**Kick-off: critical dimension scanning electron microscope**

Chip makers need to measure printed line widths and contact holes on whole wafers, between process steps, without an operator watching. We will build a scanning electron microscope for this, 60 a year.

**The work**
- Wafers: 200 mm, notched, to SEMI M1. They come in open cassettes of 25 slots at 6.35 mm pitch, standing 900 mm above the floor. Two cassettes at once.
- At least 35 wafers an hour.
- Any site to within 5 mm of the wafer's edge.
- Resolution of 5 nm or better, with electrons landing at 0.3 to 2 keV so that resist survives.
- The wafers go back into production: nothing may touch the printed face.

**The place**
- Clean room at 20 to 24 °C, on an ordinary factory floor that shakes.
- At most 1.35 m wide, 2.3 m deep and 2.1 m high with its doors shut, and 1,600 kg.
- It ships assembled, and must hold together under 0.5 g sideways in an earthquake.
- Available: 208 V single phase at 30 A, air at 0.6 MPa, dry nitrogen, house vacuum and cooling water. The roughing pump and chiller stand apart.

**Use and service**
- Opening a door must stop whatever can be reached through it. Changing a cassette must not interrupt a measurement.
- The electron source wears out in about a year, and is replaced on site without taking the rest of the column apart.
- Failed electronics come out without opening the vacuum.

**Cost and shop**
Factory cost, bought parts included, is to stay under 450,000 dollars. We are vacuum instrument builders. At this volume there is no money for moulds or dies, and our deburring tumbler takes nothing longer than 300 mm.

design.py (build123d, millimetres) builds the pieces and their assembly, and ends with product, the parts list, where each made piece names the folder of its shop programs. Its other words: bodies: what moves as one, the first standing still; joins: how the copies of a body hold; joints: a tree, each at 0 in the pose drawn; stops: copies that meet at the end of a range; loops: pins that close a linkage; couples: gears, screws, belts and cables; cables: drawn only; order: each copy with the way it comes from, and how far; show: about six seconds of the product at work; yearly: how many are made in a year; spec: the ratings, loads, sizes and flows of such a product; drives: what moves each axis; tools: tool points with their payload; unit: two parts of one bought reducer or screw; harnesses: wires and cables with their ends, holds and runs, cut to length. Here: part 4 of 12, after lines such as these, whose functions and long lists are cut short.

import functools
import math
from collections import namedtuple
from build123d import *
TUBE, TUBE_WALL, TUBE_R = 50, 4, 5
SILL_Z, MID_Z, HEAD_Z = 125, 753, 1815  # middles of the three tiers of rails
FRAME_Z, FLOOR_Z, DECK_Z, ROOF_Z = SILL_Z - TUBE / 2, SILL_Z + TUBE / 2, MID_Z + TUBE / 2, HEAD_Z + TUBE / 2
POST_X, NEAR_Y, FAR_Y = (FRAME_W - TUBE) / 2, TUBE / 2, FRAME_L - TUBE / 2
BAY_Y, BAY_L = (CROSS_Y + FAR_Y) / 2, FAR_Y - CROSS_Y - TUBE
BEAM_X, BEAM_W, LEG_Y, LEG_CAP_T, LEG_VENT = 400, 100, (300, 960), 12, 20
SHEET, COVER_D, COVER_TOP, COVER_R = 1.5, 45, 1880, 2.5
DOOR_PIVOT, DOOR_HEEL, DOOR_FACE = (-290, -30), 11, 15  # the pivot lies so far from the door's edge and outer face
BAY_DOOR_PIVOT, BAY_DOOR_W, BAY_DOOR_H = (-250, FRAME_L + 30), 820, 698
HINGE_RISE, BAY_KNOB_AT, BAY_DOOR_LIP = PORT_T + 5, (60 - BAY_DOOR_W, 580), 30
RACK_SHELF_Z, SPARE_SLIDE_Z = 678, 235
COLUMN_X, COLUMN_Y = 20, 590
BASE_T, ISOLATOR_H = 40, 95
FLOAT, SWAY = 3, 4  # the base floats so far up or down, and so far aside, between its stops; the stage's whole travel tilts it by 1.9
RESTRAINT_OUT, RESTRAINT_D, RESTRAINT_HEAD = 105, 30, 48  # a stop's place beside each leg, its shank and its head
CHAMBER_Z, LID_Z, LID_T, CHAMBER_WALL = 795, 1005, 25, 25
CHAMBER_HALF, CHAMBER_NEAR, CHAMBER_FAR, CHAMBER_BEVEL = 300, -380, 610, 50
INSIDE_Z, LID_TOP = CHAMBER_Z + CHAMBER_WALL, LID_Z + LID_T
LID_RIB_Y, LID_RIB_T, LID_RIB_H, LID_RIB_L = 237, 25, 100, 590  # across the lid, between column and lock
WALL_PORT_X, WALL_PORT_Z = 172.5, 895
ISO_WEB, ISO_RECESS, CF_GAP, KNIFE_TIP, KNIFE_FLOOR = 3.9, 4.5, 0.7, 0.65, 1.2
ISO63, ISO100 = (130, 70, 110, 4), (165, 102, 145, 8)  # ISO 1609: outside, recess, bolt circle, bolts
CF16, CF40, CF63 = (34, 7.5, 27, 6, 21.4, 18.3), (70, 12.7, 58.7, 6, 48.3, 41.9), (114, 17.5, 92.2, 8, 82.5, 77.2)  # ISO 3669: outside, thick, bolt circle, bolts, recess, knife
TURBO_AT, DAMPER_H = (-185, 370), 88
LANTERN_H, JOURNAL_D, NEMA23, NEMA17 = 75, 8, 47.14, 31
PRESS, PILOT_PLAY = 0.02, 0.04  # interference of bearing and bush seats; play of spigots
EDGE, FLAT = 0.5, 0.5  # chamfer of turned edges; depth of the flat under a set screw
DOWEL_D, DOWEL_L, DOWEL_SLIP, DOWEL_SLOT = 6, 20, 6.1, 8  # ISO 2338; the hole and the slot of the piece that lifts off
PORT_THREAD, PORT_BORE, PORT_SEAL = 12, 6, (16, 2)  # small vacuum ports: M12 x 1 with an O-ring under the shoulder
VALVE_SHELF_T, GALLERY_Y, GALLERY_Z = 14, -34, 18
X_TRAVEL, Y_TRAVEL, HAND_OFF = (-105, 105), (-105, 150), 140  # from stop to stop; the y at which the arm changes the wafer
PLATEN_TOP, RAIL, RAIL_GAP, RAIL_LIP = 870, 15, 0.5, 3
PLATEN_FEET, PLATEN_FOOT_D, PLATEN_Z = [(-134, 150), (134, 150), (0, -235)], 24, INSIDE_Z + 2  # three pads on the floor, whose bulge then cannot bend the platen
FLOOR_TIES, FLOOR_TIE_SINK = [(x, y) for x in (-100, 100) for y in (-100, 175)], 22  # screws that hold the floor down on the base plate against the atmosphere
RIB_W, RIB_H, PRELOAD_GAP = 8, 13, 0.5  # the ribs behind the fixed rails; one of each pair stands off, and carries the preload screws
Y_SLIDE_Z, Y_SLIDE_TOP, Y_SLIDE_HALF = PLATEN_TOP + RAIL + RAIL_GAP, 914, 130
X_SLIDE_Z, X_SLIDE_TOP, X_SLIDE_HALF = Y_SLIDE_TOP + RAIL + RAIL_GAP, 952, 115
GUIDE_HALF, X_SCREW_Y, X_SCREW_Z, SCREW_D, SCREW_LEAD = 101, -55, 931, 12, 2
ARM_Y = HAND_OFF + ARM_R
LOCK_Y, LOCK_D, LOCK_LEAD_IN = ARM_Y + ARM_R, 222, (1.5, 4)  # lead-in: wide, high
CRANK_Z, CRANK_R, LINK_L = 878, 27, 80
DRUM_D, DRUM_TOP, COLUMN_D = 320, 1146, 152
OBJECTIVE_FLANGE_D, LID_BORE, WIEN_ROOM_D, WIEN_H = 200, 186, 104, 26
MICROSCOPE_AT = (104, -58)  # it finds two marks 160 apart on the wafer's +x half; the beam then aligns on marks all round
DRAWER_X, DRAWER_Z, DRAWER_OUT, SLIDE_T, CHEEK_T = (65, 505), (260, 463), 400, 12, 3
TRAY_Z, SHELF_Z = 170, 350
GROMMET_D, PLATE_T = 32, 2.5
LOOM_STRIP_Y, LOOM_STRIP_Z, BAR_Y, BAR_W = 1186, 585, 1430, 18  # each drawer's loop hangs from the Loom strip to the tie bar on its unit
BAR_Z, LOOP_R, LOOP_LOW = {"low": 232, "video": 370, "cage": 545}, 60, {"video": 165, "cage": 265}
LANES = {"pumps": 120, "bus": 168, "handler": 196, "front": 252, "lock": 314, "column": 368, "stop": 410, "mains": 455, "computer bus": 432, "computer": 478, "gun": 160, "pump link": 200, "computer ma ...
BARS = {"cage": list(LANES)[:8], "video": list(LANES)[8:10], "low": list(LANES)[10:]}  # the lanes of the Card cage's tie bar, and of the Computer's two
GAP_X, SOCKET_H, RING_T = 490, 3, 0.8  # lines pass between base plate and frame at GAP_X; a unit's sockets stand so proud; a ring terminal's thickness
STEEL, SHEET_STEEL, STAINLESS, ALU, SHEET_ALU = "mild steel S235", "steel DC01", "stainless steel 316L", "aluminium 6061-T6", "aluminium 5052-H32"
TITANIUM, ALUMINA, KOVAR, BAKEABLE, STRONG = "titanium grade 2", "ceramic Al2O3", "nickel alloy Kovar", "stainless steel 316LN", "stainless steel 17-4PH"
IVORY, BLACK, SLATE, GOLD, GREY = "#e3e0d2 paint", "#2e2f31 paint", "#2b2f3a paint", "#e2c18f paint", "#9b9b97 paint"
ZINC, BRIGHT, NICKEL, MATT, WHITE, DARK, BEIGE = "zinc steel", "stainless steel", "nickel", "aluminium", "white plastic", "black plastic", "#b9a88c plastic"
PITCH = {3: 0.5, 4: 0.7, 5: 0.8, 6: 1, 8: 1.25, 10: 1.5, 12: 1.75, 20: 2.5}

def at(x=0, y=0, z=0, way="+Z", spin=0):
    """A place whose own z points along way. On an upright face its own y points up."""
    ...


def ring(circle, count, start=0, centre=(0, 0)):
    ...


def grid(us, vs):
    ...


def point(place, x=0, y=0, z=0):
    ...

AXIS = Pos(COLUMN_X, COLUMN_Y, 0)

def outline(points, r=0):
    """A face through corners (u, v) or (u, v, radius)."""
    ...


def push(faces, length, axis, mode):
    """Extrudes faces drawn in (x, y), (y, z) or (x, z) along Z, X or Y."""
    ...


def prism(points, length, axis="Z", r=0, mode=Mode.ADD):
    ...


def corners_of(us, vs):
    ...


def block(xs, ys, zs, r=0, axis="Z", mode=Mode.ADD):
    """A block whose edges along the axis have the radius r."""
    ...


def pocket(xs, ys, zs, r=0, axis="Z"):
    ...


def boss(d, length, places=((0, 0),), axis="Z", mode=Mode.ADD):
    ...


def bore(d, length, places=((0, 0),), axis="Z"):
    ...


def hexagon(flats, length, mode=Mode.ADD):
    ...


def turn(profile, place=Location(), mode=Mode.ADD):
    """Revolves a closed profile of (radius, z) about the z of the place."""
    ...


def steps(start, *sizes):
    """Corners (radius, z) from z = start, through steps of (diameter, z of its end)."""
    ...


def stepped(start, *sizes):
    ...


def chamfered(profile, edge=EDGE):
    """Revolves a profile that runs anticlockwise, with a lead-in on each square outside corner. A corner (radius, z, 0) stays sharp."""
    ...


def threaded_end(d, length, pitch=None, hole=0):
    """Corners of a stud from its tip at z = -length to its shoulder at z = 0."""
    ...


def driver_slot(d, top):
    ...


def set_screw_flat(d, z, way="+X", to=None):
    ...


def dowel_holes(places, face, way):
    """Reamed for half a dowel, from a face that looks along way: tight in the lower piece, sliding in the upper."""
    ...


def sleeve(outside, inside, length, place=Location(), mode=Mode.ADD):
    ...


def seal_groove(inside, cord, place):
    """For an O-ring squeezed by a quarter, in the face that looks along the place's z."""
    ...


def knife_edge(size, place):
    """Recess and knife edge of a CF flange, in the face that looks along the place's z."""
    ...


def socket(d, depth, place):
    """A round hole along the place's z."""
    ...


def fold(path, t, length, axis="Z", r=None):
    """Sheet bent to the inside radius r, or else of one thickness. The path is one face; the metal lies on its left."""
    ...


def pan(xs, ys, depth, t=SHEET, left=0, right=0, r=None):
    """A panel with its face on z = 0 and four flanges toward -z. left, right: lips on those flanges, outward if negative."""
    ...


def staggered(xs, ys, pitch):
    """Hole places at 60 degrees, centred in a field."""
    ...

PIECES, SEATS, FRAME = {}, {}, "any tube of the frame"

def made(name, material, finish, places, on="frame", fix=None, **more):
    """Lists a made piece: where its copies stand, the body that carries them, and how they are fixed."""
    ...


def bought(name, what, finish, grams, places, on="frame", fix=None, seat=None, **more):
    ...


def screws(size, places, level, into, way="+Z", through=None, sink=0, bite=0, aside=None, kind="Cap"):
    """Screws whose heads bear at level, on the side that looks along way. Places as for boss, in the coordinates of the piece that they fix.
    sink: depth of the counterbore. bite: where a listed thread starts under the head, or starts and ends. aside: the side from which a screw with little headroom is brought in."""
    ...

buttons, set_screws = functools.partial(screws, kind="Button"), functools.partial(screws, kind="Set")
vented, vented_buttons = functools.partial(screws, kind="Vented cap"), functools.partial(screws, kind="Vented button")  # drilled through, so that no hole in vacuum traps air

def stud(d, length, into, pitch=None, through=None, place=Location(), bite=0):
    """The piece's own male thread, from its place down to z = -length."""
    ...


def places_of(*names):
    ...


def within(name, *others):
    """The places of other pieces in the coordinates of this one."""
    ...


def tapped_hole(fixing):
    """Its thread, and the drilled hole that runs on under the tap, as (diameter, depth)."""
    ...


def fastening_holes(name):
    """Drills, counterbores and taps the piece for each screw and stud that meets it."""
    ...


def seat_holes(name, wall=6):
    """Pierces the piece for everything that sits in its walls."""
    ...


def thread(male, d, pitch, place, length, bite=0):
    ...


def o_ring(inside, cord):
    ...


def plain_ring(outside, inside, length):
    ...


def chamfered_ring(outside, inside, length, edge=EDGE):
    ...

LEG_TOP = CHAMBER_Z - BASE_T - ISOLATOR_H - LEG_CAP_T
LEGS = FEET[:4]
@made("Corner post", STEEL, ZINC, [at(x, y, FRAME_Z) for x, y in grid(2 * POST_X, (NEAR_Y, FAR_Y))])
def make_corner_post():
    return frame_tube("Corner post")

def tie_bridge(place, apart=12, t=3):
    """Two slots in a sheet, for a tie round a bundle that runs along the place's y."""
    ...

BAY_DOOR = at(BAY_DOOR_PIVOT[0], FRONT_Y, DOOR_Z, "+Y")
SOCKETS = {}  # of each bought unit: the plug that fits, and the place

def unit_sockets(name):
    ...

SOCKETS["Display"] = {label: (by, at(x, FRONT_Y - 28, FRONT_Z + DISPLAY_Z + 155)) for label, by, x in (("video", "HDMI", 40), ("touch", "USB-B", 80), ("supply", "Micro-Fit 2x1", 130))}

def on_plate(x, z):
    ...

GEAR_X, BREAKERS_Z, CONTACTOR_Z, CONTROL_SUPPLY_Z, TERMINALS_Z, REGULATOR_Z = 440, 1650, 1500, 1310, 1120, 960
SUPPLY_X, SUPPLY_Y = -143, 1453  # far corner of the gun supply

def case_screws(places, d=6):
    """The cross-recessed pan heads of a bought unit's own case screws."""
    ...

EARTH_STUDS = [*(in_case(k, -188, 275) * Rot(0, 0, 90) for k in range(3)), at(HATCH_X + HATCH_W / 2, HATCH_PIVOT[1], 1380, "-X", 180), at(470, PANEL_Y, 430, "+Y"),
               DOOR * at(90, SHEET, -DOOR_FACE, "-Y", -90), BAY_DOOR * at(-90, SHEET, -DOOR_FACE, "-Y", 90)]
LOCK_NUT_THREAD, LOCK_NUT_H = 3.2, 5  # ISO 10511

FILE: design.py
@bought("Lock nut", "ISO10511 M4", ZINC, 0, [place * Pos(0, 0, SHEET + RING_T) for place in EARTH_STUDS] + [BAY_DOOR * at(*BAY_KNOB_AT, -SHEET, "-Z")], on=PIECES["Earth stud"].bodies + ["bay door"],
        threads=[thread(False, 4, PITCH[4], at(z=LOCK_NUT_THREAD), LOCK_NUT_THREAD)])
def make_lock_nut():  # on each earth stud, and on the bay door's knob
    with BuildPart() as p:
        hexagon(7, (0, LOCK_NUT_THREAD))
        turn([(0, LOCK_NUT_THREAD), (3.3, LOCK_NUT_THREAD), (2.8, LOCK_NUT_H), (0, LOCK_NUT_H)])
        bore(4, (0, LOCK_NUT_H))
    return p.part


# ---------------------------------------------------------------- electronics bay under the wafer handler

DRAWERS = ["computer drawer", "card drawer"]
SLIDES = [at(x, BAY_Y, z) * Rot(0, flip, 0) for z in DRAWER_Z for x, flip in zip(DRAWER_X, (0, 180))]
SLIDE_SET, SLIDE_L = "telescopic slide 40 x 620, 400 travel, 45 kg a pair", 620
DRAWER_MID, DRAWER_W, DRAWER_FRONT = sum(DRAWER_X) / 2, DRAWER_X[1] - DRAWER_X[0] - 2 * (SLIDE_T + CHEEK_T), 1845


@bought("Slide channel", SLIDE_SET, "blackened steel", 640, SLIDES, fix=[buttons("M4x8", grid([-18], 24), s * (2 - BAY_L / 2), FRAME, way) for s, way in ((1, "+Y"), (-1, "-Y"))])
def make_slide_channel():  # sold with its two end brackets riveted on
    end = SLIDE_L / 2 - 2
    with BuildPart() as p:
        block((0, SLIDE_T - 1), SLIDE_L, 40, r=2, axis="Y")
        pocket((1.5, 9.5), (end - DRAWER_OUT - 100, end), 37)
        pocket((1.5, 9.5), (-end, end - DRAWER_OUT - 104), 37)
        pocket((8, SLIDE_T), SLIDE_L, 24)
        bore(9, (0, 1.5), grid([-210 + 64 * k for k in range(8)], 0), "X")
        bore(5, (0, 1.5), grid([-178 + 64 * k for k in range(7)], 0), "X")
        for s in (1, -1):
            fold([(-27, -s * BAY_L / 2), (0, -s * BAY_L / 2), (0, s * (62 - BAY_L / 2))][::s], 2, 44)
            boss(7.5, (-3.5, -2), [(s * (y - BAY_L / 2), 0) for y in (26, 50)], "X")
        fastening_holes("Slide channel")
    return p.part


@bought("Slide runner", SLIDE_SET, ZINC, 380, SLIDES, on=[body for body in DRAWERS for _ in range(2)])
def make_slide_runner():
    start = SLIDE_L / 2 - 2 - DRAWER_OUT - 100
    with BuildPart() as p:
        block((1.55, 9.45), (start, start + 100), 36.9)
        pocket((1.5, 5), (start, start + 100), 12)
        block((9.4, SLIDE_T), (start, start + 100), 23.8)
        block((9.55, SLIDE_T), (start, SLIDE_L / 2), 23.8)
        fastening_holes("Slide runner")
    return p.part


def cheek_fixings(out, back):
    s = 1 if out == "+X" else -1
    return [buttons("M4x8", grid((70, 230), [-33]), s * CHEEK_T / 2, ["Computer-1", "Card cage-1"], out, bite=CHEEK_T), buttons("M4x6", grid((-80, 10), 0), -s * CHEEK_T / 2, "Slide runner", back, bite=(CHEEK_T, CHEEK_T + 2.4))]


def drawer_cheek(name):
    with BuildPart() as p:
        block(CHEEK_T, (-100, SLIDE_L / 2), (-45, 22), r=3, axis="X")
        fastening_holes(name)
    return p.part


@made("Inner cheek", SHEET_STEEL, ZINC, [at(DRAWER_MID - (DRAWER_W + CHEEK_T) / 2, BAY_Y, z) for z in DRAWER_Z], on=DRAWERS, fix=cheek_fixings("-X", "+X"))
def make_inner_cheek():
    return drawer_cheek("Inner cheek")


@made("Outer cheek", SHEET_STEEL, ZINC, [at(DRAWER_MID + (DRAWER_W + CHEEK_T) / 2, BAY_Y, z) for z in DRAWER_Z], on=DRAWERS, fix=cheek_fixings("+X", "-X"))
def make_outer_cheek():
    return drawer_cheek("Outer cheek")


DRAWER_D = 275
CAGE_BACK = DRAWER_FRONT - DRAWER_D
CAGE_PLUGS = {  # behind each loop, in two columns from the bottom up
    "front": {"y motor": "D-sub 9", "y encoder": "D-sub 9", "y home": "M8 3", "valves": "D-sub 15", "air pressure": "M8 3", "chuck": "push-pull 3", **{f"link {k}": "D-sub 9" for k in (1, 2, 3)}},
    "lock": {"arm home 1": "M8 3", "arm home 2": "M8 3", "arm motor": "D-sub 9", "height": "D-sub 9", "fibres": "LC", "seal pressure": "M8 3", "foreline valve": "M8 3", "leak": "M8 3"},
    "column": {"crank home 1": "M8 3", "crank home 2": "M8 3", "steerer": "push-pull 4", "lock door": "M8 4", "crank motor": "D-sub 9", "scan": "D-sub 9", "aperture": "D-sub 15",
               "preamplifier supply": "D-sub 9", "preamplifier link": "D-sub 9", "lock gauge": "D-sub 9"},
}


def bar_of(lane):
    return next(bar for bar, lanes in BARS.items() if lane in lanes)


def on_drawer(x, z, spin=0):
    return at(x, CAGE_BACK, z, "-Y", spin)


SOCKETS["Card cage"] = {
    **{label: (by, on_drawer(LANES[lane] + 27 * (k % 2 - 0.5), BAR_Z["cage"] + 10 + 36 * (k // 2 - (len(plugs) - 1) // 2 / 2), 90)) for lane, plugs in CAGE_PLUGS.items() for k, (label, by) in enumerate(plugs.items())},
    "pumps": ("D-sub 37", on_drawer(LANES["pumps"], BAR_Z["cage"] + 2)), "stage": ("D-sub 25", on_drawer(LANES["front"] - 33, BAR_Z["cage"] + 10, 90)),
    "robot": ("M12 power 7", on_drawer(LANES["handler"], BAR_Z["cage"] - 4)), "prealigner": ("M12 4", on_drawer(LANES["handler"], BAR_Z["cage"] + 36)),
    "stop": ("M12 4", on_drawer(LANES["stop"], BAR_Z["cage"] + 4)), "bus": ("RJ45", on_drawer(LANES["bus"] + 2, BAR_Z["cage"] + 22)), "mains": ("C13", on_drawer(LANES["mains"] + 10, BAR_Z["cage"] + 6))}
SOCKETS["Computer"] = {label: (by, on_drawer(LANES[lane] + x, BAR_Z[bar_of(lane)] + z)) for label, by, lane, x, z in (
    ("gun", "D-sub 9", "gun", 0, 12), ("pumps", "D-sub 9", "pump link", 0, 12), ("mains", "C13", "computer mains", 0, 12), ("bus", "RJ45", "computer bus", -8, 6),
    ("video", "HDMI", "computer", -4, 18), ("touch", "USB-A", "computer", -28, 18), ("image", "BNC", "computer", -2, -10), ("camera", "BNC", "computer", -26, -10))}


def tie_bar(name, bar):
    """A strain relief bar on a drawer's back, with a bridge for each loop."""
    x, y, z = point(places_of(name)[0].inverse(), 0, BAR_Y, BAR_Z[bar])
    bridges = [x + LANES[lane] for lane in BARS[bar]]
    left, right = min(bridges) - 14, max(bridges) + 12
    block((left, right), (y - BAR_W / 2, y + BAR_W / 2), (z - PLATE_T, z))
    for side in ((left, left + PLATE_T), (right - PLATE_T, right)):
        block(side, (y - BAR_W / 2, -DRAWER_D), (z - 16, z - PLATE_T))
    for u in bridges:
        tie_bridge(at(u, y, z))


@bought("Computer", "industrial computer with image processor and two cable tie bars, 208 V 350 W", BRIGHT, 14000, at(DRAWER_MID, DRAWER_FRONT, DRAWER_Z[0] - 45), on=DRAWERS[0])
def make_computer():
    with BuildPart() as p:
        block(DRAWER_W, (-DRAWER_D, 0), (0, 195))
        tie_bar("Computer", "low")
        tie_bar("Computer", "video")
        unit_sockets("Computer")
        for k in range(10):
            pocket((20, 180), (-3, 0), (25 + 15 * k, 32 + 15 * k))
        for k in range(3):
            pocket((-180, -32), (-2, 0), (30 + 46 * k, 72 + 46 * k))
        block((-DRAWER_W / 2 - 1, -DRAWER_W / 2), (4 - DRAWER_D, 44 - DRAWER_D), (162, 193), r=2, axis="X")  # cover of a service opening
        case_screws([at(-DRAWER_W / 2 - proud, y - DRAWER_D, z, "-X") for y, z, proud in ((9, 188, 1), (9, 98, 0), (41, 98, 0))], 5)
        fastening_holes("Computer")
    return p.part


@bought("Card cage", "6U card cage with backplane, motor drivers, supply and a cable tie bar, 208 V 500 W", MATT, 13000, at(DRAWER_MID, DRAWER_FRONT, DRAWER_Z[1] - 43), on=DRAWERS[1])
def make_card_cage():
    with BuildPart() as p:
        block(DRAWER_W, (-DRAWER_D, 0), (0, 266))
        tie_bar("Card cage", "cage")
        unit_sockets("Card cage")
        for k in range(-4, 5):
            pocket((40.64 * k - 0.5, 40.64 * k + 0.5), (-2, 0), (8, 258))
        fastening_holes("Card cage")
    return p.part


TRAY = at(-360, BAY_Y, TRAY_Z)
TRAY_SCREWS = [(162, 60), (162, 290), (-175, -250), (-175, 200)]
SHELF_POSTS = [(-150, -280), (-150, 240), (90, 280), (-40, -40)]


@made("Supply tray", SHEET_STEEL, ZINC, TRAY, fix=[screws("M5x25", TRAY_SCREWS[:2], 0, FRAME, aside="+X 800"), screws("M5x25", TRAY_SCREWS[2:], 0, FRAME, aside="-X 60"),
                                                   buttons("M5x10", grid((-90, 170), (-270, -110)), -2, "Gun supply", "-Z", bite=2), buttons("M5x10", SHELF_POSTS, -2, "Shelf post", "-Z")])
def make_supply_tray():
    with BuildPart() as p:
        pan(394, BAY_L - 10, 14, 2)
        bore(7, (-2, 0), [spot for spot in staggered((20, 186), (46, 270), 15) if all(math.dist(spot, other) > 13 for other in TRAY_SCREWS + SHELF_POSTS)])
        bore(14, (-2, 0), [*grid((20, 88), [-60]), (88, 26)])  # spare holes
        bore(9, (-2, 0), [(88, 0)])
        fastening_holes("Supply tray")
    return p.part


@made("Tray spacer", STEEL, ZINC, [TRAY * Pos(u, v, -2) for u, v in TRAY_SCREWS])
def make_tray_spacer():
    return plain_ring(12, 8, (FLOOR_Z + 2 - TRAY_Z, 0))


@made("Shelf post", ALU, MATT, [TRAY * Pos(u, v) for u, v in SHELF_POSTS])
def make_shelf_post():
    with BuildPart() as p:
        hexagon(13, (0, SHELF_Z - TRAY_Z - 2))
        fastening_holes("Shelf post")
    return p.part


SHELF_TIES = [(-475, 1280), (-475, 1440)]  # for the Ion pump supply's mains cable


@made("Supply shelf", SHEET_STEEL, ZINC, TRAY * Pos(0, 0, SHELF_Z - TRAY_Z), fix=buttons("M5x10", SHELF_POSTS, 0, "Shelf post"))
def make_supply_shelf():
    with BuildPart() as p:
        pan((-165, 140), BAY_L - 10, 14, 2)
        bore(7, (-2, 0), staggered((10, 110), (-20, 150), 18))
        for x, y in SHELF_TIES:
            tie_bridge(TRAY.inverse() * at(x, y, TRAY_Z))
        fastening_holes("Supply shelf")
    return p.part


SOCKETS["Gun supply"] = {label: (by, at(SUPPLY_X + x, SUPPLY_Y - 223, TRAY_Z + 70, "-Y")) for label, by, x in (("mains", "C13", -170), ("interlock", "M8 3", -120))}


@bought("Gun supply", "electron gun supply 12 kV with extractor, suppressor and filament outputs, 208 V 150 W", "#9aa04c paint", 12000, at(SUPPLY_X, SUPPLY_Y, TRAY_Z))
def make_gun_supply():
    with BuildPart() as p:
        block((-335, 0), (-223, 0), (0, 157), r=3, axis="Y")
        unit_sockets("Gun supply")
        pocket((-335, 0), (-2.3, -1.5), (156, 157))  # seam of the cover
        pocket((-335, 0), (-1, 0), (3, 3.8))  # and of the base
        case_screws([at(x, 0, z, "+Y") for x, z in (*grid((-328, -7), (24, 138)), *grid((-285, -50), [151]), *grid((-300, -35), [82]))])
        seat_holes("Gun supply")
        fastening_holes("Gun supply")
    return p.part


@bought("Supply plug", "push-pull high-voltage plug 18 mm with its socket", BRIGHT, 70, at(SUPPLY_X, SUPPLY_Y - 23, 311, "+X"), fix=stud(16, 10, "Gun supply", 1))
def make_supply_plug():
    with BuildPart() as p:
        stepped(-10, (16, 0), (20, 4), (17, 8), *((d, z + dz) for z in range(11, 27, 4) for d, dz in ((19, 0), (18, 1))), (19, 28), (17, 50))  # with a ribbed grip
    return p.part


PUMP_CONTROL = at(-334, 1384, SHELF_Z)
ION_SUPPLY, ION_SUPPLY_D = at(-440, 1780, SHELF_Z), 180
SOCKETS["Pump controller"] = {label: (by, PUMP_CONTROL * place) for label, by, place in (
    ("gauge", "M12 4", at(10, -130, 110, "-Y")), ("mains", "C13", at(60, -130, 50, "-Y")), ("status", "D-sub 37", at(107, -38, 70, "+X", 90)),
    ("turbo", "M23 12", at(84, 0, 130, "+Y")), ("link", "D-sub 9", at(34, 0, 130, "+Y")), ("ion link", "M8 4", at(-76, 0, 130, "+Y")))}
SOCKETS["Ion pump supply"] = {label: (by, ION_SUPPLY * at(x, -ION_SUPPLY_D, z, "-Y")) for label, by, x, z in (("pump 1", "push-pull 2", -42, 100), ("pump 2", "push-pull 2", -18, 100), ("mains", "C13", -35, 30), ("link", "M8 4", 30, 100))}


@bought("Pump controller", "turbo pump and gauge controller, 208 V 300 W", "#d5d6d0 paint", 6500, PUMP_CONTROL)
def make_pump_controller():
    with BuildPart() as p:
        block(214, (-130, 0), (8, 200), r=2)
        pocket((101, 101.8), (-0.8, 0), (8, 200))  # seam of the side cover
        boss(16, (0, 8), grid(170, (-112, -18)))
        unit_sockets("Pump controller")
        fastening_holes("Pump controller")
    return p.part


@bought("Ion pump supply", "two-channel ion pump supply 5 kV with stand-by battery, key switch and interlocked, screw-locked plugs, 208 V 60 W", "#d5d6d0 paint", 3200, ION_SUPPLY,
        fix=buttons("M5x10", grid(0, (10, -ION_SUPPLY_D - 10)), 2, "Supply shelf"))
def make_ion_pump_supply():  # keeps the gun pumped while the machine is off, open or without mains
    with BuildPart() as p:
        block(110, (-ION_SUPPLY_D, 0), (0, 130), r=2)
        block(60, (-ION_SUPPLY_D - 20, 20), (0, 2), r=3)
        unit_sockets("Ion pump supply")
        boss(19, (0, 4), [(30, 95)], "Y")  # key switch
        pocket((-42, 8), (-1, 0), (82, 108))  # display
        fastening_holes("Ion pump supply")
    return p.part


@made("Controller bracket", "stainless steel 304", BRIGHT, PUMP_CONTROL, fix=[buttons("M4x8", grid(100, [14]), SHEET, "Supply shelf"), buttons("M5x10", grid(40, [22]), SHEET, "Pump controller", "+Y", bite=SHEET)])
def make_controller_bracket():
    with BuildPart() as p:
        fold([(0, 40), (0, 0), (22, 0)], SHEET, 146, "X")
        fastening_holes("Controller bracket")
    return p.part


# ---------------------------------------------------------------- isolated base and vacuum chamber

BASE_Z = CHAMBER_Z - BASE_T
VENT_AT, GAUGE_AT = (157, -170), (196, 50)
RELIEF_AT = (-200, 150)
SENSOR_PORTS, SEAL_AIR_AT = [(-200, -100), (-200, -150)], (-20, 390)
LID_DOWELS, COLUMN_DOWELS, PLATEN_DOWELS = [(8 - CHAMBER_HALF, -140), (CHAMBER_HALF - 8, 380)], ring(302, 2, 22.5), [(-132, -190), (132, 210)]


def on_wall(x, z, proud=0):
    """A place on the chamber's service wall."""
    return AXIS * at(x, CHAMBER_NEAR - proud, z, "-Y")


def on_lid(x, y, proud=0):
    return AXIS * at(x, y, LID_TOP + proud)


FEELER_Z, FEELER_PAD = RACK_SHELF_Z - 9 + TUBE / 2, (35, -68)  # the levelling valves feel the frame at the top of a rack tie, or at an isolator's pad


@bought("Air isolator", "pneumatic vibration isolator 2 Hz, 250 kg at 0.5 MPa", "black paint", 3800, [at(x, y, LEG_TOP + LEG_CAP_T) for x, y in LEGS], fix=screws("M6x25", grid(126, 126)[::3], 6, "Leg cap"))
def make_air_isolator():  # without air the base lands on the rim of its housing
    with BuildPart() as p:
        block(150, 150, (0, 6), r=10)
        stepped(6, (130, 78), (110, 85), (90, ISOLATOR_H))
        sleeve(130, 116, (78, ISOLATOR_H - FLOAT))
        boss(13, (6, FEELER_Z - LEG_TOP - LEG_CAP_T), [FEELER_PAD])
        fastening_holes("Air isolator")
    return p.part


@made("Base plate", STEEL, NICKEL, AXIS * at(z=BASE_Z), fix=[screws("M12x45", [(x - COLUMN_X, y - COLUMN_Y) for x, y in LEGS], BASE_T - 13, "Air isolator", sink=13, bite=BASE_T - 13),
                                                             screws("M12x45", grid(2 * CHAMBER_HALF - 26, (-250, 520)), 12, "Chamber", "-Z", sink=12),
                                                             screws("M8x30", FLOOR_TIES, FLOOR_TIE_SINK, "Chamber", "-Z", sink=FLOOR_TIE_SINK)])
def make_base_plate():
    near, far, left, right, bay = -528, 560, -490, 450, CHAMBER_NEAR + 35
    with BuildPart() as p:
        prism([(left, near), (-222, near), (-222, bay), (255, bay), (255, near), (right, near), (right, far), (left, far)], (0, BASE_T), r=15)
        pocket((TURBO_AT[0] - 90, 70), (ARM_Y - 70, TURBO_AT[1] + 95), (0, BASE_T), r=40)
        bore(8.5, (0, BASE_T), [point(place)[:2] for place in within("Base plate", "Levelling valve")])  # for the feelers
        bore(30, (0, BASE_T), grid((left + 45, right - 45), (-150, 500)))  # for slings
        fastening_holes("Base plate")
    return p.part


RESTRAINT_L = ISOLATOR_H + LEG_CAP_T + FLOAT


@made("Base restraint", STRONG, BRIGHT, [cap * at(0, RESTRAINT_OUT, BASE_Z - LEG_TOP, "-Z") for cap in places_of("Leg cap")], fix=stud(20, 28, "Base plate"))
def make_base_restraint():  # hangs free in the leg cap; limits lift and sway in transit and in an earthquake
    with BuildPart() as p:
        chamfered([*threaded_end(20, 28), *steps(0, (RESTRAINT_D, RESTRAINT_L), (RESTRAINT_HEAD, RESTRAINT_L + 18)), (0, RESTRAINT_L + 18)])
        bore(10, RESTRAINT_HEAD, [(0, RESTRAINT_L + 9)], "X")  # for a tommy bar
    return p.part


def chamber_plan():
    x, b = CHAMBER_HALF, CHAMBER_BEVEL
    return [(*corner, 6) for corner in ((b - x, CHAMBER_NEAR), (x - b, CHAMBER_NEAR), (x, CHAMBER_NEAR + b), (x, CHAMBER_FAR), (-x, CHAMBER_FAR), (-x, CHAMBER_NEAR + b))]


def inside_plan(inset):
    """The chamber's outline, so far inside its wall."""
    x, near, far = CHAMBER_HALF - inset, CHAMBER_NEAR + inset, CHAMBER_FAR - inset
    b, r = CHAMBER_BEVEL - inset * (1 - math.tan(math.radians(22.5))), CHAMBER_WALL + 22 - inset
    return [(b - x, near, r), (x - b, near, r), (x, near + b, r), (x, far, r), (-x, far, r), (-x, near + b, r)]


LID_SEAL_INSET, LID_SEAL_CORD, LID_GROOVE_W, LID_CHAMFER = 19, 4, 5.4, 1.5


TOOLING_HOLES = [(80, 872), (-78, 939), (-227, 812)]  # blind, in the service wall


@made("Chamber", ALU, NICKEL, AXIS * at(z=CHAMBER_Z))
def make_chamber():
    high = LID_Z - CHAMBER_Z
    with BuildPart() as p:
        prism(chamber_plan(), (0, high))
        prism(inside_plan(CHAMBER_WALL), (CHAMBER_WALL, high), mode=Mode.SUBTRACT)
        boss(PLATEN_FOOT_D, (CHAMBER_WALL, PLATEN_Z - CHAMBER_Z), PLATEN_FEET)
        groove = Face(outline(inside_plan(LID_SEAL_INSET - LID_GROOVE_W / 2)).outer_wire(), [outline(inside_plan(LID_SEAL_INSET + LID_GROOVE_W / 2)).outer_wire()])
        push([groove], (high - 0.75 * LID_SEAL_CORD, high), "Z", Mode.SUBTRACT)
        for name, d in (("Port ring", ISO63[1]), ("Pump ring", ISO100[1]), ("Motor flange", 50)):
            for place in within("Chamber", name):
                socket(d, (-CHAMBER_WALL - 0.5, 0), place)
        bore(5, (CHAMBER_NEAR, CHAMBER_NEAR + 10), [(x, z - CHAMBER_Z) for x, z in TOOLING_HOLES], "Y")
        bore(4.2, (0, CHAMBER_WALL), [SEAL_AIR_AT])
        dowel_holes(LID_DOWELS, high, "+Z")
        dowel_holes(PLATEN_DOWELS, CHAMBER_WALL, "+Z")
        fastening_holes("Chamber")
    return p.part


LID_SEAL_L = round(outline(inside_plan(LID_SEAL_INSET)).outer_wire().length / 1.01)  # stretched 1% in its groove


@bought("Lid seal", f"O-ring FKM, cord {LID_SEAL_CORD}, {LID_SEAL_L} long", "black rubber", 68, AXIS * at(z=LID_Z - LID_SEAL_CORD / 4), material="rubber FKM")
def make_lid_seal():
    path = outline(inside_plan(LID_SEAL_INSET)).outer_wire()
    with BuildPart() as p:
        with BuildSketch(Plane(path @ 0, z_dir=path % 0)):
            Circle(LID_SEAL_CORD / 2)
        sweep(path=path)
    return p.part


LID_SCREWS = grid((-210, -70, 70, 210), (CHAMBER_NEAR + 8, CHAMBER_FAR - 8)) + grid(2 * CHAMBER_HALF - 16, (-200, 130, 460))
LID_SLOT_AT = at(*LID_DOWELS[1], spin=(Vector(*LID_DOWELS[1]) - Vector(*LID_DOWELS[0])).get_angle(Vector(1, 0)))  # points at the other dowel
LID_SLOT = [(*point(LID_SLOT_AT, u, v)[:2], 2.5) for u, v in corners_of(DOWEL_SLOT, DOWEL_SLIP)]


@made("Chamber lid", STAINLESS, NICKEL, AXIS * at(z=LID_Z), fix=screws("M6x25", LID_SCREWS, LID_T - 12, "Chamber", sink=12))
def make_chamber_lid():
    with BuildPart() as p:
        prism(chamber_plan(), (0, LID_T))
        chamfer(p.edges().group_by(Axis.Z)[-1] + p.edges().group_by(Axis.Z)[0], LID_CHAMFER)
        bore(LID_BORE, (0, LID_T))
        bore(LOCK_D, (0, LID_T), [(0, LOCK_Y)])
        turn([(0, 0), (LOCK_D / 2 + LOCK_LEAD_IN[0], 0), (LOCK_D / 2, LOCK_LEAD_IN[1]), (0, LOCK_LEAD_IN[1])], at(0, LOCK_Y), Mode.SUBTRACT)
        bore(28, (0, LID_T), [MICROSCOPE_AT])
        bore(PORT_BORE, (0, LID_T), [RELIEF_AT])
        bore(10, (0, LID_T), [VENT_AT])
        bore(15, (0, LID_T), SENSOR_PORTS)
        dowel_holes(LID_DOWELS[:1], 0, "-Z")
        prism(LID_SLOT, (0, DOWEL_L / 2 + 1), mode=Mode.SUBTRACT)
        dowel_holes(COLUMN_DOWELS, LID_T, "+Z")
        bore(35, (0, LID_T), [GAUGE_AT])
        knife_edge(CF40, at(*GAUGE_AT, LID_T))
        fastening_holes("Chamber lid")
    return p.part


RIB_TIES = (-240, -80, 160, 240)


@made("Lid rib", STAINLESS, NICKEL, on_lid(0, LID_RIB_Y, LID_RIB_H / 2))
def make_lid_rib():  # welded on the air side before the lid is finished; leads the lock's load into the walls, past the column
    with BuildPart() as p:
        block(LID_RIB_L, LID_RIB_T, LID_RIB_H)
        bore(6, LID_RIB_T, [(x, LID_RIB_H / 2 - 7) for x in RIB_TIES], "Y")  # for cable ties
    return p.part


@bought("Dowel", f"vented dowel pin {DOWEL_D} m6 x {DOWEL_L}, stainless", BRIGHT, 4,
        [AXIS * at(x, y, z - DOWEL_L / 2) for z, spots in ((LID_Z, LID_DOWELS), (LID_TOP, COLUMN_DOWELS), (INSIDE_Z, PLATEN_DOWELS)) for x, y in spots])
def make_dowel():
    return chamfered_ring(DOWEL_D, 1.5, (0, DOWEL_L), 0.5)


LIFTING_BLOCK_H = 73
EYE_BOLT = stud(10, 22, None, place=at(z=LIFTING_BLOCK_H))  # ISO 3266, screwed in only for lifting


@made("Lifting block", STAINLESS, NICKEL, [on_lid(x, y) for x, y in grid(468, (-230, 330))], fix=screws("M8x80", grid(32, 0), 64, "Chamber lid", sink=9))
def make_lifting_block():
    with BuildPart() as p:
        block(50, 40, (0, LIFTING_BLOCK_H))
        for d, depth in tapped_hole(EYE_BOLT):
            socket(d, (-depth, 0), EYE_BOLT.places[0])
        fastening_holes("Lifting block")
    return p.part


def centring_ring(size):
    with BuildPart() as p:
        sleeve(size[1] - 0.3, size[1] - 4, (-2, ISO_WEB + 2))
        sleeve(size[1] + 22, size[1] - 4, (0, ISO_WEB))
    return p.part


@bought("Port ring", "ISO63 centring ring with FKM O-ring and outer ring", MATT, 30, [on_wall(s * WALL_PORT_X, WALL_PORT_Z) for s in (-1, 1)])
def make_port_ring():
    return centring_ring(ISO63)


def iso_flange(size):
    """ISO-F flange on z = 0."""
    chamfered([(0, ISO_RECESS), (size[1] / 2, ISO_RECESS), (size[1] / 2, 0), (size[0] / 2, 0), (size[0] / 2, 11), (size[0] / 2 - 1, 12), (0, 12)])


def iso_screws(size, into="Chamber", **more):
    return screws("M8x30", ring(size[2], size[3], 180 / size[3]), 12, into, **more)


@made("Blank flange", ALU, MATT, on_wall(WALL_PORT_X, WALL_PORT_Z, ISO_WEB), fix=iso_screws(ISO63))
def make_blank_flange():
    with BuildPart() as p:
        iso_flange(ISO63)
        fastening_holes("Blank flange")
    return p.part


@made("Feedthrough flange", STAINLESS, NICKEL, on_wall(-WALL_PORT_X, WALL_PORT_Z, ISO_WEB), fix=iso_screws(ISO63))
def make_feedthrough_flange():
    with BuildPart() as p:
        iso_flange(ISO63)
        bore(76, (11, 12))
        fastening_holes("Feedthrough flange")
    return p.part


@bought("Stage feedthrough", "hermetic feedthrough M42 with 24 pins and 3 shrouded 5 kV pins, O-ring and plug", DARK, 140, on_wall(-WALL_PORT_X, WALL_PORT_Z, ISO_WEB + 11), fix=stud(42, 8, "Feedthrough flange", 1.5))
def make_stage_feedthrough():
    with BuildPart() as p:
        stepped(-8, (42, 0), (52, 12))
        block(44, 10, (12, 22))
        boss(11, (12, 18), [(0, -15)])  # the high-voltage plug
    return p.part


TURBO, FORELINE_Z = AXIS * at(*TURBO_AT, CHAMBER_Z - ISO_WEB, "-Z"), DAMPER_H + 160


@bought("Pump ring", "ISO100 centring ring with FKM O-ring, outer ring and screen", MATT, 50, TURBO * Pos(0, 0, -ISO_WEB))
def make_pump_ring():
    return centring_ring(ISO100)


@bought("Turbo pump", "low-vibration turbomolecular pump 250 l/s on magnetic bearings, with built-in inlet damper (20 Hz), ISO-F 100, KF25 foreline, water cooled, 200 W", MATT, 10000, TURBO, fix=iso_screws(ISO100))
def make_turbo_pump():  # its body hangs on the damper alone: a stainless bellows in a rubber jacket
    foreline = at(0, 0, FORELINE_Z, "+Y")
    with BuildPart() as p:
        iso_flange(ISO100)
        stepped(12, (112, 20), (126, DAMPER_H), (112, DAMPER_H + 12), (118, DAMPER_H + 115), (128, DAMPER_H + 190), (90, DAMPER_H + 205))
        bore(98, (0, DAMPER_H + 30))
        turn([(0, 55), (14, 55), (14, 95.4), (20, 97), (20, 100), (0, 100)], foreline)  # KF25, ISO 2861
        socket(26.2, (97.5, 100), foreline)
        socket(24, (50, 100), foreline)
        fastening_holes("Turbo pump")
    return p.part


FORELINE = TURBO * at(0, 100 + ISO_WEB / 2, FORELINE_Z, "+Y")


@bought("Foreline ring", "KF25 centring ring with FKM O-ring", BRIGHT, 12, FORELINE)
def make_foreline_ring():
    with BuildPart() as p:
        sleeve(26, 24, ISO_WEB + 4)
        sleeve(38, 24, ISO_WEB)
    return p.part


FORELINE_VALVE_L = 100


@bought("Foreline valve", "in-line solenoid vacuum valve, KF25 to a weld end for the hose, normally closed, 24 V 6 W", BRIGHT, 650, FORELINE * Pos(0, 0, ISO_WEB / 2))
def make_foreline_valve():  # shuts when power or the backing pump fails, and while the lock is roughed; drawn open
    with BuildPart() as p:
        turn([(0, 0), (20, 0), (20, 3), (14, 4.6), (14, FORELINE_VALVE_L), (0, FORELINE_VALVE_L)])
        block(46, 46, (28, 76), r=4)
        boss(42, (-78, -23), [(0, 52)], "Y")
        bore(24, (0, FORELINE_VALVE_L))
        bore(26.2, (0, 2.5))
    return p.part


@bought("Foreline clamp", "KF25 hinged clamp with wing nut", MATT, 40, [FORELINE * Rot(0, 0, spin) for spin in (90, 270)])
def make_foreline_clamp():  # one of its halves
    rim = ISO_WEB / 2 + 3
    with BuildPart() as p:
        sleeve(56, 31, 16)
        block(76, (0, 7), 12)
        turn([(0, -rim - 1.6), (14, -rim - 1.6), (20, -rim), (22, -rim), (22, rim), (20, rim), (14, rim + 1.6), (0, rim + 1.6)], mode=Mode.SUBTRACT)
        pocket(80, (-30, 0), 16)
    return p.part


@bought("Vent valve", "soft-vent valve on a 100 mm flange, normally closed, air operated", BRIGHT, 1100, on_lid(*VENT_AT), fix=screws("M5x25", ring(80, 4, 45), 14, "Chamber lid", sink=5))
def make_vent_valve():
    with BuildPart() as p:
        turn([(5, 0), (50, 0), (50, 19, 3), (9, 19), (9, 34), (5, 34), (5, 48), (7, 48), (7, 66), (2, 66), (2, 15), (5, 15)])
        seal_groove(56, 3, at(way="-Z"))
        fastening_holes("Vent valve")
    return p.part


def port_stud(host):
    return stud(PORT_THREAD, 8, host, 1)

def port_body(deep, *sizes):
    """A unit for a small vacuum port: its thread, its steps, the groove in its shoulder, and a bore so deep."""
    stepped(-8, (PORT_THREAD, 0), *sizes)
    seal_groove(*PORT_SEAL, at(way="-Z"))
    bore(PORT_BORE, (-8, deep))


@bought("Relief valve", "vacuum-tight overpressure relief valve M12, opens at 3 kPa", BRIGHT, 90, on_lid(*RELIEF_AT), fix=port_stud("Chamber lid"))
def make_relief_valve():
    with BuildPart() as p:
        port_body(12, (28, 14), (24, 34))
        bore(5, 24, [(0, 24)], "X")
    return p.part


def cf_flange(size):
    """CF flange on z = 0, its knife edge looking down."""
    boss(size[0], (0, size[1]))
    knife_edge(size, at(way="-Z"))


def cf_screws(size, into, aside=None):
    return screws({CF16: "M4x16", CF40: "M6x25", CF63: "M8x30"}[size], ring(size[2], size[3], 180 / size[3]), size[1], into, aside=aside)


@bought("Vacuum gauge", "cold cathode and Pirani gauge CF40, 24 V 2 W", BRIGHT, 750, on_lid(*GAUGE_AT, CF_GAP), fix=cf_screws(CF40, "Chamber lid"))
def make_vacuum_gauge():
    with BuildPart() as p:
        cf_flange(CF40)
        stepped(CF40[1], (36, 45), (46, 138), (14, 150))
        bore(32, (0, 60))
        fastening_holes("Vacuum gauge")
    return p.part


@made("Rating plate", SHEET_ALU, MATT, on_wall(0, 992), fix=buttons("M3x6", grid(48, 12), 1, "Chamber"))
def make_rating_plate():
    with BuildPart() as p:
        block(57, 22, (0, 1), r=2)
        fastening_holes("Rating plate")
    return p.part


EARTH_SEATS = {  # each takes one ring terminal under a screw, and is left bare
    "chamber": ("Chamber", on_wall(-77, 813)), "inlet": (FRAME, at(BEAM_X + 20, 85, FLOOR_Z, spin=180)), "power plate": ("Power plate", on_plate(GEAR_X + 63, 1240)), "hatch": ("Power plate", on_plate(GEAR_X + 52, 1530)),
    "mid rail": (FRAME, at(28, TUBE, MID_Z - 8, "+Y", 90)), "service door": (FRAME, at(DOOR_PIVOT[0] + 65, NEAR_Y, FRAME_Z, "-Z", -90)), "bay door": (FRAME, at(BAY_DOOR_PIVOT[0] + 65, FAR_Y, FRAME_Z, "-Z", -90)),
    "feed": (FRAME, at(POST_X - TUBE / 2, NEAR_Y, 680, "-X", -90)), "facilities panel": (FRAME, at(POST_X - TUBE / 2, NEAR_Y, 250, "-X", 180))}


def earth_screw(seat):
    return dict(zip(EARTH_SEATS, (copy for copy, f in screw_copies().items() if not f.holds)))[seat]


VALVE_SHELF = AXIS * at(134, CHAMBER_NEAR, CHAMBER_Z)
VALVE_SHELF_L, MANIFOLD_L, MANIFOLD_X, MANIFOLD_Y, MANIFOLD_OUTLET = 216, 88, -64, -43, 18
PILOT_X, PILOT_Y = [-4 + 24 * k for k in range(5)], -42
MANIFOLD = VALVE_SHELF * Pos(MANIFOLD_X, MANIFOLD_Y)


@made("Valve shelf", ALU, GOLD, VALVE_SHELF, fix=screws("M5x25", grid(170, [13]), -VALVE_SHELF_T, "Chamber", "-Z"))
def make_valve_shelf():
    with BuildPart() as p:
        block(VALVE_SHELF_L, (-64, 26), (-VALVE_SHELF_T, 0), r=3)
        bore(4.2, (-VALVE_SHELF_L / 2, PILOT_X[-1] + 5), [(GALLERY_Y, -VALVE_SHELF_T / 2)], "X")  # feeds the pilot valves
        bore(3, (-VALVE_SHELF_T / 2, 0), grid([MANIFOLD_X + MANIFOLD_OUTLET, *PILOT_X], [GALLERY_Y]))
        fastening_holes("Valve shelf")
    return p.part


@made("Air manifold", ALU, GOLD, MANIFOLD, fix=screws("M6x25", grid(72, 0), 15, "Valve shelf", sink=36))
def make_air_manifold():
    y = GALLERY_Y - MANIFOLD_Y
    with BuildPart() as p:
        block(MANIFOLD_L, 34, (0, 51))
        bore(4.2, (-MANIFOLD_L / 2, MANIFOLD_OUTLET + 5), [(y, GALLERY_Z)], "X")  # from the inlet, past the pressure switch
        socket(3, (-17 - y, 0), within("Air manifold", "Pressure switch")[0])
        bore(3, (0, GALLERY_Z), [(MANIFOLD_OUTLET, y)])
        bore(8.2, (0, 1.5), [(MANIFOLD_OUTLET, y)])
        fastening_holes("Air manifold")
    return p.part


@bought("Manifold seal", "ORING 4x2", "black rubber", 0, VALVE_SHELF * Pos(MANIFOLD_X + MANIFOLD_OUTLET, GALLERY_Y, 0.5), material="rubber NBR")
def make_manifold_seal():
    return o_ring(4, 2)


SEAL_AIR_R = 85
FITTINGS = [(MANIFOLD * at(-MANIFOLD_L / 2, GALLERY_Y - MANIFOLD_Y, GALLERY_Z, "-X"), "Air manifold-1"), (VALVE_SHELF * at(-VALVE_SHELF_L / 2, GALLERY_Y, -VALVE_SHELF_T / 2, "-X"), "Valve shelf-1"),
            (AXIS * at(*SEAL_AIR_AT, INSIDE_Z), "Chamber-1"), (AXIS * at(-SEAL_AIR_R, LOCK_Y, LID_Z, "-Z"), "Elevator-1")]
FITTING_L = 14


@bought("Tube fitting", "tube fitting M5 with FKM face seal, for 4 mm tube, stainless", BRIGHT, 6, [place for place, _ in FITTINGS], on=["frame"] * 3 + ["elevator"], fix=stud(5, 5, [host for _, host in FITTINGS]))
def make_tube_fitting():
    with BuildPart() as p:
        stepped(-5, (5, 0), (8, FITTING_L))
        hexagon(9, (0, 4))
        bore(2.5, (-5, FITTING_L))
    return p.part


# Without pilot air or power both seats of the Seal valve are shut, and the Rim seal stays as it is: inflated, with the reservoir behind it, or drawn back
SEAL_VALVE, SEAL_PORT_Z, SEAL_VALVE_L, RESERVOIR_L = AXIS * at(*SEAL_AIR_AT, CHAMBER_Z, "-Z"), 72, 115, 110
RESERVOIR = SEAL_VALVE * at(0, -17, SEAL_PORT_Z, "-Y")


@bought("Seal valve", "bellows-sealed fill and dump valve M12 with two seats, each opened by air and shut by a spring, and a check valve in its inlet", BRIGHT, 380, SEAL_VALVE, fix=port_stud("Chamber"))
def make_seal_valve():
    with BuildPart() as p:
        block(34, 34, (SEAL_PORT_Z - 15, SEAL_PORT_Z + 15), r=3)
        boss(12, 56, [(0, SEAL_PORT_Z)], "X")
        port_body(SEAL_PORT_Z + 3, (30, SEAL_VALVE_L))
        bore(4, (-17, 0), [(0, SEAL_PORT_Z)], "Y")
        for side in ((-28, -10), (10, 28)):
            bore(4, side, [(0, SEAL_PORT_Z)], "X")
        fastening_holes("Seal valve")
    return p.part


@bought("Seal reservoir", "stainless air reservoir 0.15 l, 1 MPa, M10 ends with bonded seals", BRIGHT, 380, RESERVOIR, fix=stud(10, 8, "Seal valve", 1))
def make_seal_reservoir():
    with BuildPart() as p:
        turn([*steps(-8, (10, 0), (18, 4)), (25, 4, 6), (25, RESERVOIR_L, 6), (2, RESERVOIR_L), (2, RESERVOIR_L - 13), (23, RESERVOIR_L - 13), (23, 6, 4), (2, 6), (2, -8)])
        fastening_holes("Seal reservoir")
    return p.part


@bought("Pressure switch", "pressure switch M10, 0.4 MPa, 24 V", DARK, 40, [VALVE_SHELF * at(-68, -60, 18, "-Y"), RESERVOIR * Pos(0, 0, RESERVOIR_L)], fix=stud(10, 10, ["Air manifold-1", "Seal reservoir-1"], 1))
def make_pressure_switch():
    with BuildPart() as p:
        boss(10, (-10, 0))
        block(34, 20, (0, 18), r=3)
    return p.part


@bought("Pilot valve", "twin direct-acting 3/2 solenoid valve for a sub-base, with gasket and push-in outlets and exhaust, 24 V 1 W", BRIGHT, 70, [VALVE_SHELF * Pos(x, PILOT_Y) for x in PILOT_X], fix=screws("M3x12", grid(0, 32), 6, "Valve shelf", sink=10))
def make_pilot_valve():
    with BuildPart() as p:
        block(20, 40, (0, 16), r=2)
        boss(17, (16, 31))
        boss(8, (-32, -20), grid(10, [8]), "Y")
        bore(4, (-32, -24), grid(10, [8]), "Y")
        bore(3, (0, 5), [(0, GALLERY_Y - PILOT_Y)])
        fastening_holes("Pilot valve")
    return p.part


@bought("Levelling valve", "isolator levelling valve on a post, with feeler rod and height screw", BRIGHT, 450, [at(-255, 150, CHAMBER_Z)] + [at(x, y, CHAMBER_Z) * Pos(*FEELER_PAD) for x, y in LEGS[1:3]], fix=stud(10, 16, "Base plate"))
def make_levelling_valve():
    with BuildPart() as p:
        stepped(FEELER_Z - CHAMBER_Z, (5, -16), (10, 0), (46, 14), (24, 52), (34, 90), (20, 126))
        block((-28, 16), 24, (126, 133), r=2)
        boss(7, (133, 160), [(-20, 0), (0, 0)])
        boss(16, (133, 143))
        block((-28, 7), 20, (160, 170), r=2)
    return p.part


# ---------------------------------------------------------------- rotary drives through the wall: stage y, elevator, transfer arm

DRIVES = [on_wall(0, WALL_PORT_Z), AXIS * at(CHAMBER_HALF, LOCK_Y, CRANK_Z, "+X", 90), AXIS * at(0, ARM_Y, CHAMBER_Z, "-Z", 90)]
SHAFTS = [place * Rot(0, 0, -90) for place in DRIVES]  # at home each one's flat looks at its sensor
DRIVEN = ["y screw", "elevator crank", "transfer arm"]
MOTORS = [place * Pos(0, 0, LANTERN_H) for place in DRIVES]
MOTOR_FLANGE_T, SEAL_L, SHOULDER_Z, JOURNAL_END = 12, 30, -6.05, 45
COUPLING_Z, COUPLING_SCREWS = SEAL_L + 0.05, (7.5, 26)
FLAT_Z = COUPLING_Z + COUPLING_SCREWS[0]
END_FLOAT = 0.5  # a ball screw is clamped at its far end; the motor's end is free by so much, and takes no thrust
Y_MOTOR, GEAR_MOTOR = "stepper motor NEMA 23, 0.9 N m, 24 V 40 W, with encoder", "stepper motor NEMA 23 with 5:1 planetary gearhead and brake, 2 N m, 24 V 30 W"


@made("Motor flange", STAINLESS, BRIGHT, DRIVES, fix=screws("M6x25", ring(94, 4, 45), MOTOR_FLANGE_T, "Chamber"))
def make_motor_flange():
    with BuildPart() as p:
        chamfered([(0, 0), *steps(0, (110, MOTOR_FLANGE_T)), (0, MOTOR_FLANGE_T)])
        block(60, 60, (MOTOR_FLANGE_T, LANTERN_H), r=6)
        bore(26, (0, SEAL_L))
        bore(31, (0, 1.5))  # for the feedthrough's O-ring
        bore(38.2, (SEAL_L, LANTERN_H))  # NEMA 23 pilot
        pocket(60, 20, (34, 62), r=6, axis="X")
        seal_groove(56, 3, at(way="-Z"))
        fastening_holes("Motor flange")
    return p.part


@bought("Flange seal", "ORING 56x3", "black rubber", 0, [place * Pos(0, 0, 0.75) for place in (*DRIVES, on_lid(*VENT_AT), AXIS * at(*MICROSCOPE_AT, DRUM_TOP))], material="rubber FKM")
def make_flange_seal():
    return o_ring(56, 3)


@bought("Rotary feedthrough", "ferrofluid feedthrough with two bearings, for an 8 mm shaft", BRIGHT, 160, DRIVES, fix=vented_buttons("M3x10", ring(38, 3, 90), -4, "Motor flange", "-Z", sink=2))
def make_rotary_feedthrough():
    with BuildPart() as p:
        stepped(-6, (47, 0), (26 - PILOT_PLAY, SEAL_L))
        bore(JOURNAL_D + 0.04, (-6, SEAL_L))
        fastening_holes("Rotary feedthrough")
    return p.part


@bought("Feedthrough seal", "ORING 26x2", "black rubber", 0, [place * Pos(0, 0, 0.5) for place in DRIVES], material="rubber FKM")
def make_feedthrough_seal():
    return o_ring(26, 2)


HOME_SENSORS = [place * at(0, -30, FLAT_Z, "-Y") for place in DRIVES] + [place * at(0, 30, FLAT_Z, "+Y") for place in DRIVES[1:]]
HOME_SENSOR_L, HOME_SENSOR_IN, FLAG_D, FLAG_H, FLAG_L = 10, 11, 9, 4.5, 10


@bought("Home sensor", "inductive sensor M8, flush, range 2 mm, 24 V 0.2 W", BRIGHT, 12, HOME_SENSORS, fix=stud(8, HOME_SENSOR_IN, "Motor flange", 1, bite=(0, 10)))
def make_home_sensor():  # the flag passes 1 from its face, the coupling 6.5; crank and arm have one at 0 and one at 180 degrees
    with BuildPart() as p:
        boss(8, (-HOME_SENSOR_IN, HOME_SENSOR_L))
        hexagon(13, (0, 4))
    return p.part


def bellows_coupling(name, d, length, second_bore):
    with BuildPart() as p:
        stepped(0, (d, length / 3), (d - 3, 2 * length / 3), (d, length))
        bore(JOURNAL_D, (0, length / 2))
        bore(second_bore, (length / 2, length))
        fastening_holes(name)
    return p.part


COUPLINGS = [place * Pos(0, 0, COUPLING_Z + END_FLOAT * (body == "y screw")) for place, body in zip(DRIVES, DRIVEN)]


@bought("Coupling", "bellows coupling 25 x 33 with set screws, bores 8", MATT, 35, COUPLINGS, on=DRIVEN,
        fix=set_screws("M4x8", [(0, COUPLING_SCREWS[1])], JOURNAL_D / 2 - FLAT + 8, ["Y motor shaft-1", "Gear motor shaft-1", "Gear motor shaft-2"], "+X", bite=(0, 8 - FLAT), sink=25))
def make_coupling():
    return bellows_coupling("Coupling", 25, 33, JOURNAL_D)


@made("Flag screw", "steel C45", ZINC, [place * at(0, FLAT - JOURNAL_D / 2 - FLAG_L, COUPLING_SCREWS[0], "-Y") for place in COUPLINGS], on=DRIVEN, fix=stud(4, FLAG_L, "Coupling", bite=(1, FLAG_L - FLAT)))
def make_flag_screw():  # clamps the coupling on the shaft's flat, and its steel head is the home sensor's flag; tightened through the lantern's window
    with BuildPart() as p:
        chamfered([*threaded_end(4, FLAG_L), *steps(0, (FLAG_D, FLAG_H)), (0, FLAG_H)])
        driver_slot(FLAG_D, FLAG_H)
    return p.part


def round_motor(name, length):
    with BuildPart() as p:
        block(57, 57, (0, 5), r=4)
        stepped(-1.6, (38.1, 5), (57, 18), (56, length - 12), (57, length))
        bore(JOURNAL_D + 0.06, (-1.6, 50))
        bore(30, (10, 40))
        fastening_holes(name)
    return p.part


def motor_shaft(d, reach, rotor, start, end, flat):
    with BuildPart() as p:
        stepped(-reach, (d, start + 0.05), (rotor, end - 0.05), (d, end + 5))
        set_screw_flat(d, *flat)
    return p.part


MOTOR_FLAT = (COUPLING_Z + COUPLING_SCREWS[1] - LANTERN_H, "+X")
MOTOR_SCREWS = screws("M4x12", grid(NEMA23, NEMA23), 5, "Motor flange")


@bought("Y motor", Y_MOTOR, BRIGHT, 900, MOTORS[0], fix=MOTOR_SCREWS)
def make_y_motor():
    return round_motor("Y motor", 92)


@bought("Y motor shaft", Y_MOTOR, BRIGHT, 180, MOTORS[0], on=DRIVEN[0])
def make_y_motor_shaft():
    return motor_shaft(JOURNAL_D, 26, 29, 10, 40, MOTOR_FLAT)


@bought("Y encoder", Y_MOTOR, "#2c3036 paint", 150, MOTORS[0] * Pos(0, 0, 92), fix=stud(20, 8, "Y motor", 1))
def make_y_encoder():
    with BuildPart() as p:
        turn([(0, -8), (10, -8), (10, 0), (33, 0), (33, 28, 2), (0, 28)])
    return p.part


@bought("Gear motor", GEAR_MOTOR, "black paint", 1400, MOTORS[1:], fix=MOTOR_SCREWS)
def make_gear_motor():
    return round_motor("Gear motor", 110)


@bought("Gear motor shaft", GEAR_MOTOR, BRIGHT, 180, MOTORS[1:], on=DRIVEN[1:])
def make_gear_motor_shaft():
    return motor_shaft(JOURNAL_D, 26, 29, 10, 40, MOTOR_FLAT)


# ---------------------------------------------------------------- stage

PAD_TOP, SUPPORT_RISE, NUT_L = WALL_PORT_Z - 17, 17, 35
X_END = X_SLIDE_HALF + X_TRAVEL[1]
Y_SCREW, X_SCREW = "ball screw 12 x 2 with preloaded nut, 519 long, vacuum greased", "ball screw 12 x 2 with preloaded nut, 461 long, vacuum greased"
Y_GUIDE, X_GUIDE = "crossed roller guide size 6, stainless, rails 515 and 260", "crossed roller guide size 6, stainless, rails 440 and 230"
X_MOTOR = "vacuum stepper motor NEMA 17, 0.4 N m, 24 V 12 W"
X_LINE = AXIS * at(0, X_SCREW_Y, X_SCREW_Z, "+X")
X_COUPLING_Z, X_COUPLING_SCREWS = 191, (4, 20)
RAIL_BED, RUNNER_BED = 2 * (GUIDE_HALF + RAIL), 2 * (GUIDE_HALF - RAIL)  # widths between the shoulders that line up the rails
RIBS = [(-RAIL_BED / 2 - RIB_W, -RAIL_BED / 2), (RAIL_BED / 2 + PRELOAD_GAP, RAIL_BED / 2 + RIB_W)]
VEE_Z, VEE_DEPTH, Y_RAIL_L = (RAIL + RAIL_GAP) / 2, 4, 2 * Y_SLIDE_HALF + Y_TRAVEL[1] - Y_TRAVEL[0]
Y_SUPPORT_AT, X_SUPPORTS_AT, SUPPORT_L, RACE_L, LOCK_NUT_L = 75, (-240, 180), 20, 21, 6.5
LOOM_X, LOOM_Y, LOOM_RISE = -WALL_PORT_X, 68, (-72, 22)  # where the wires rise through the two slides
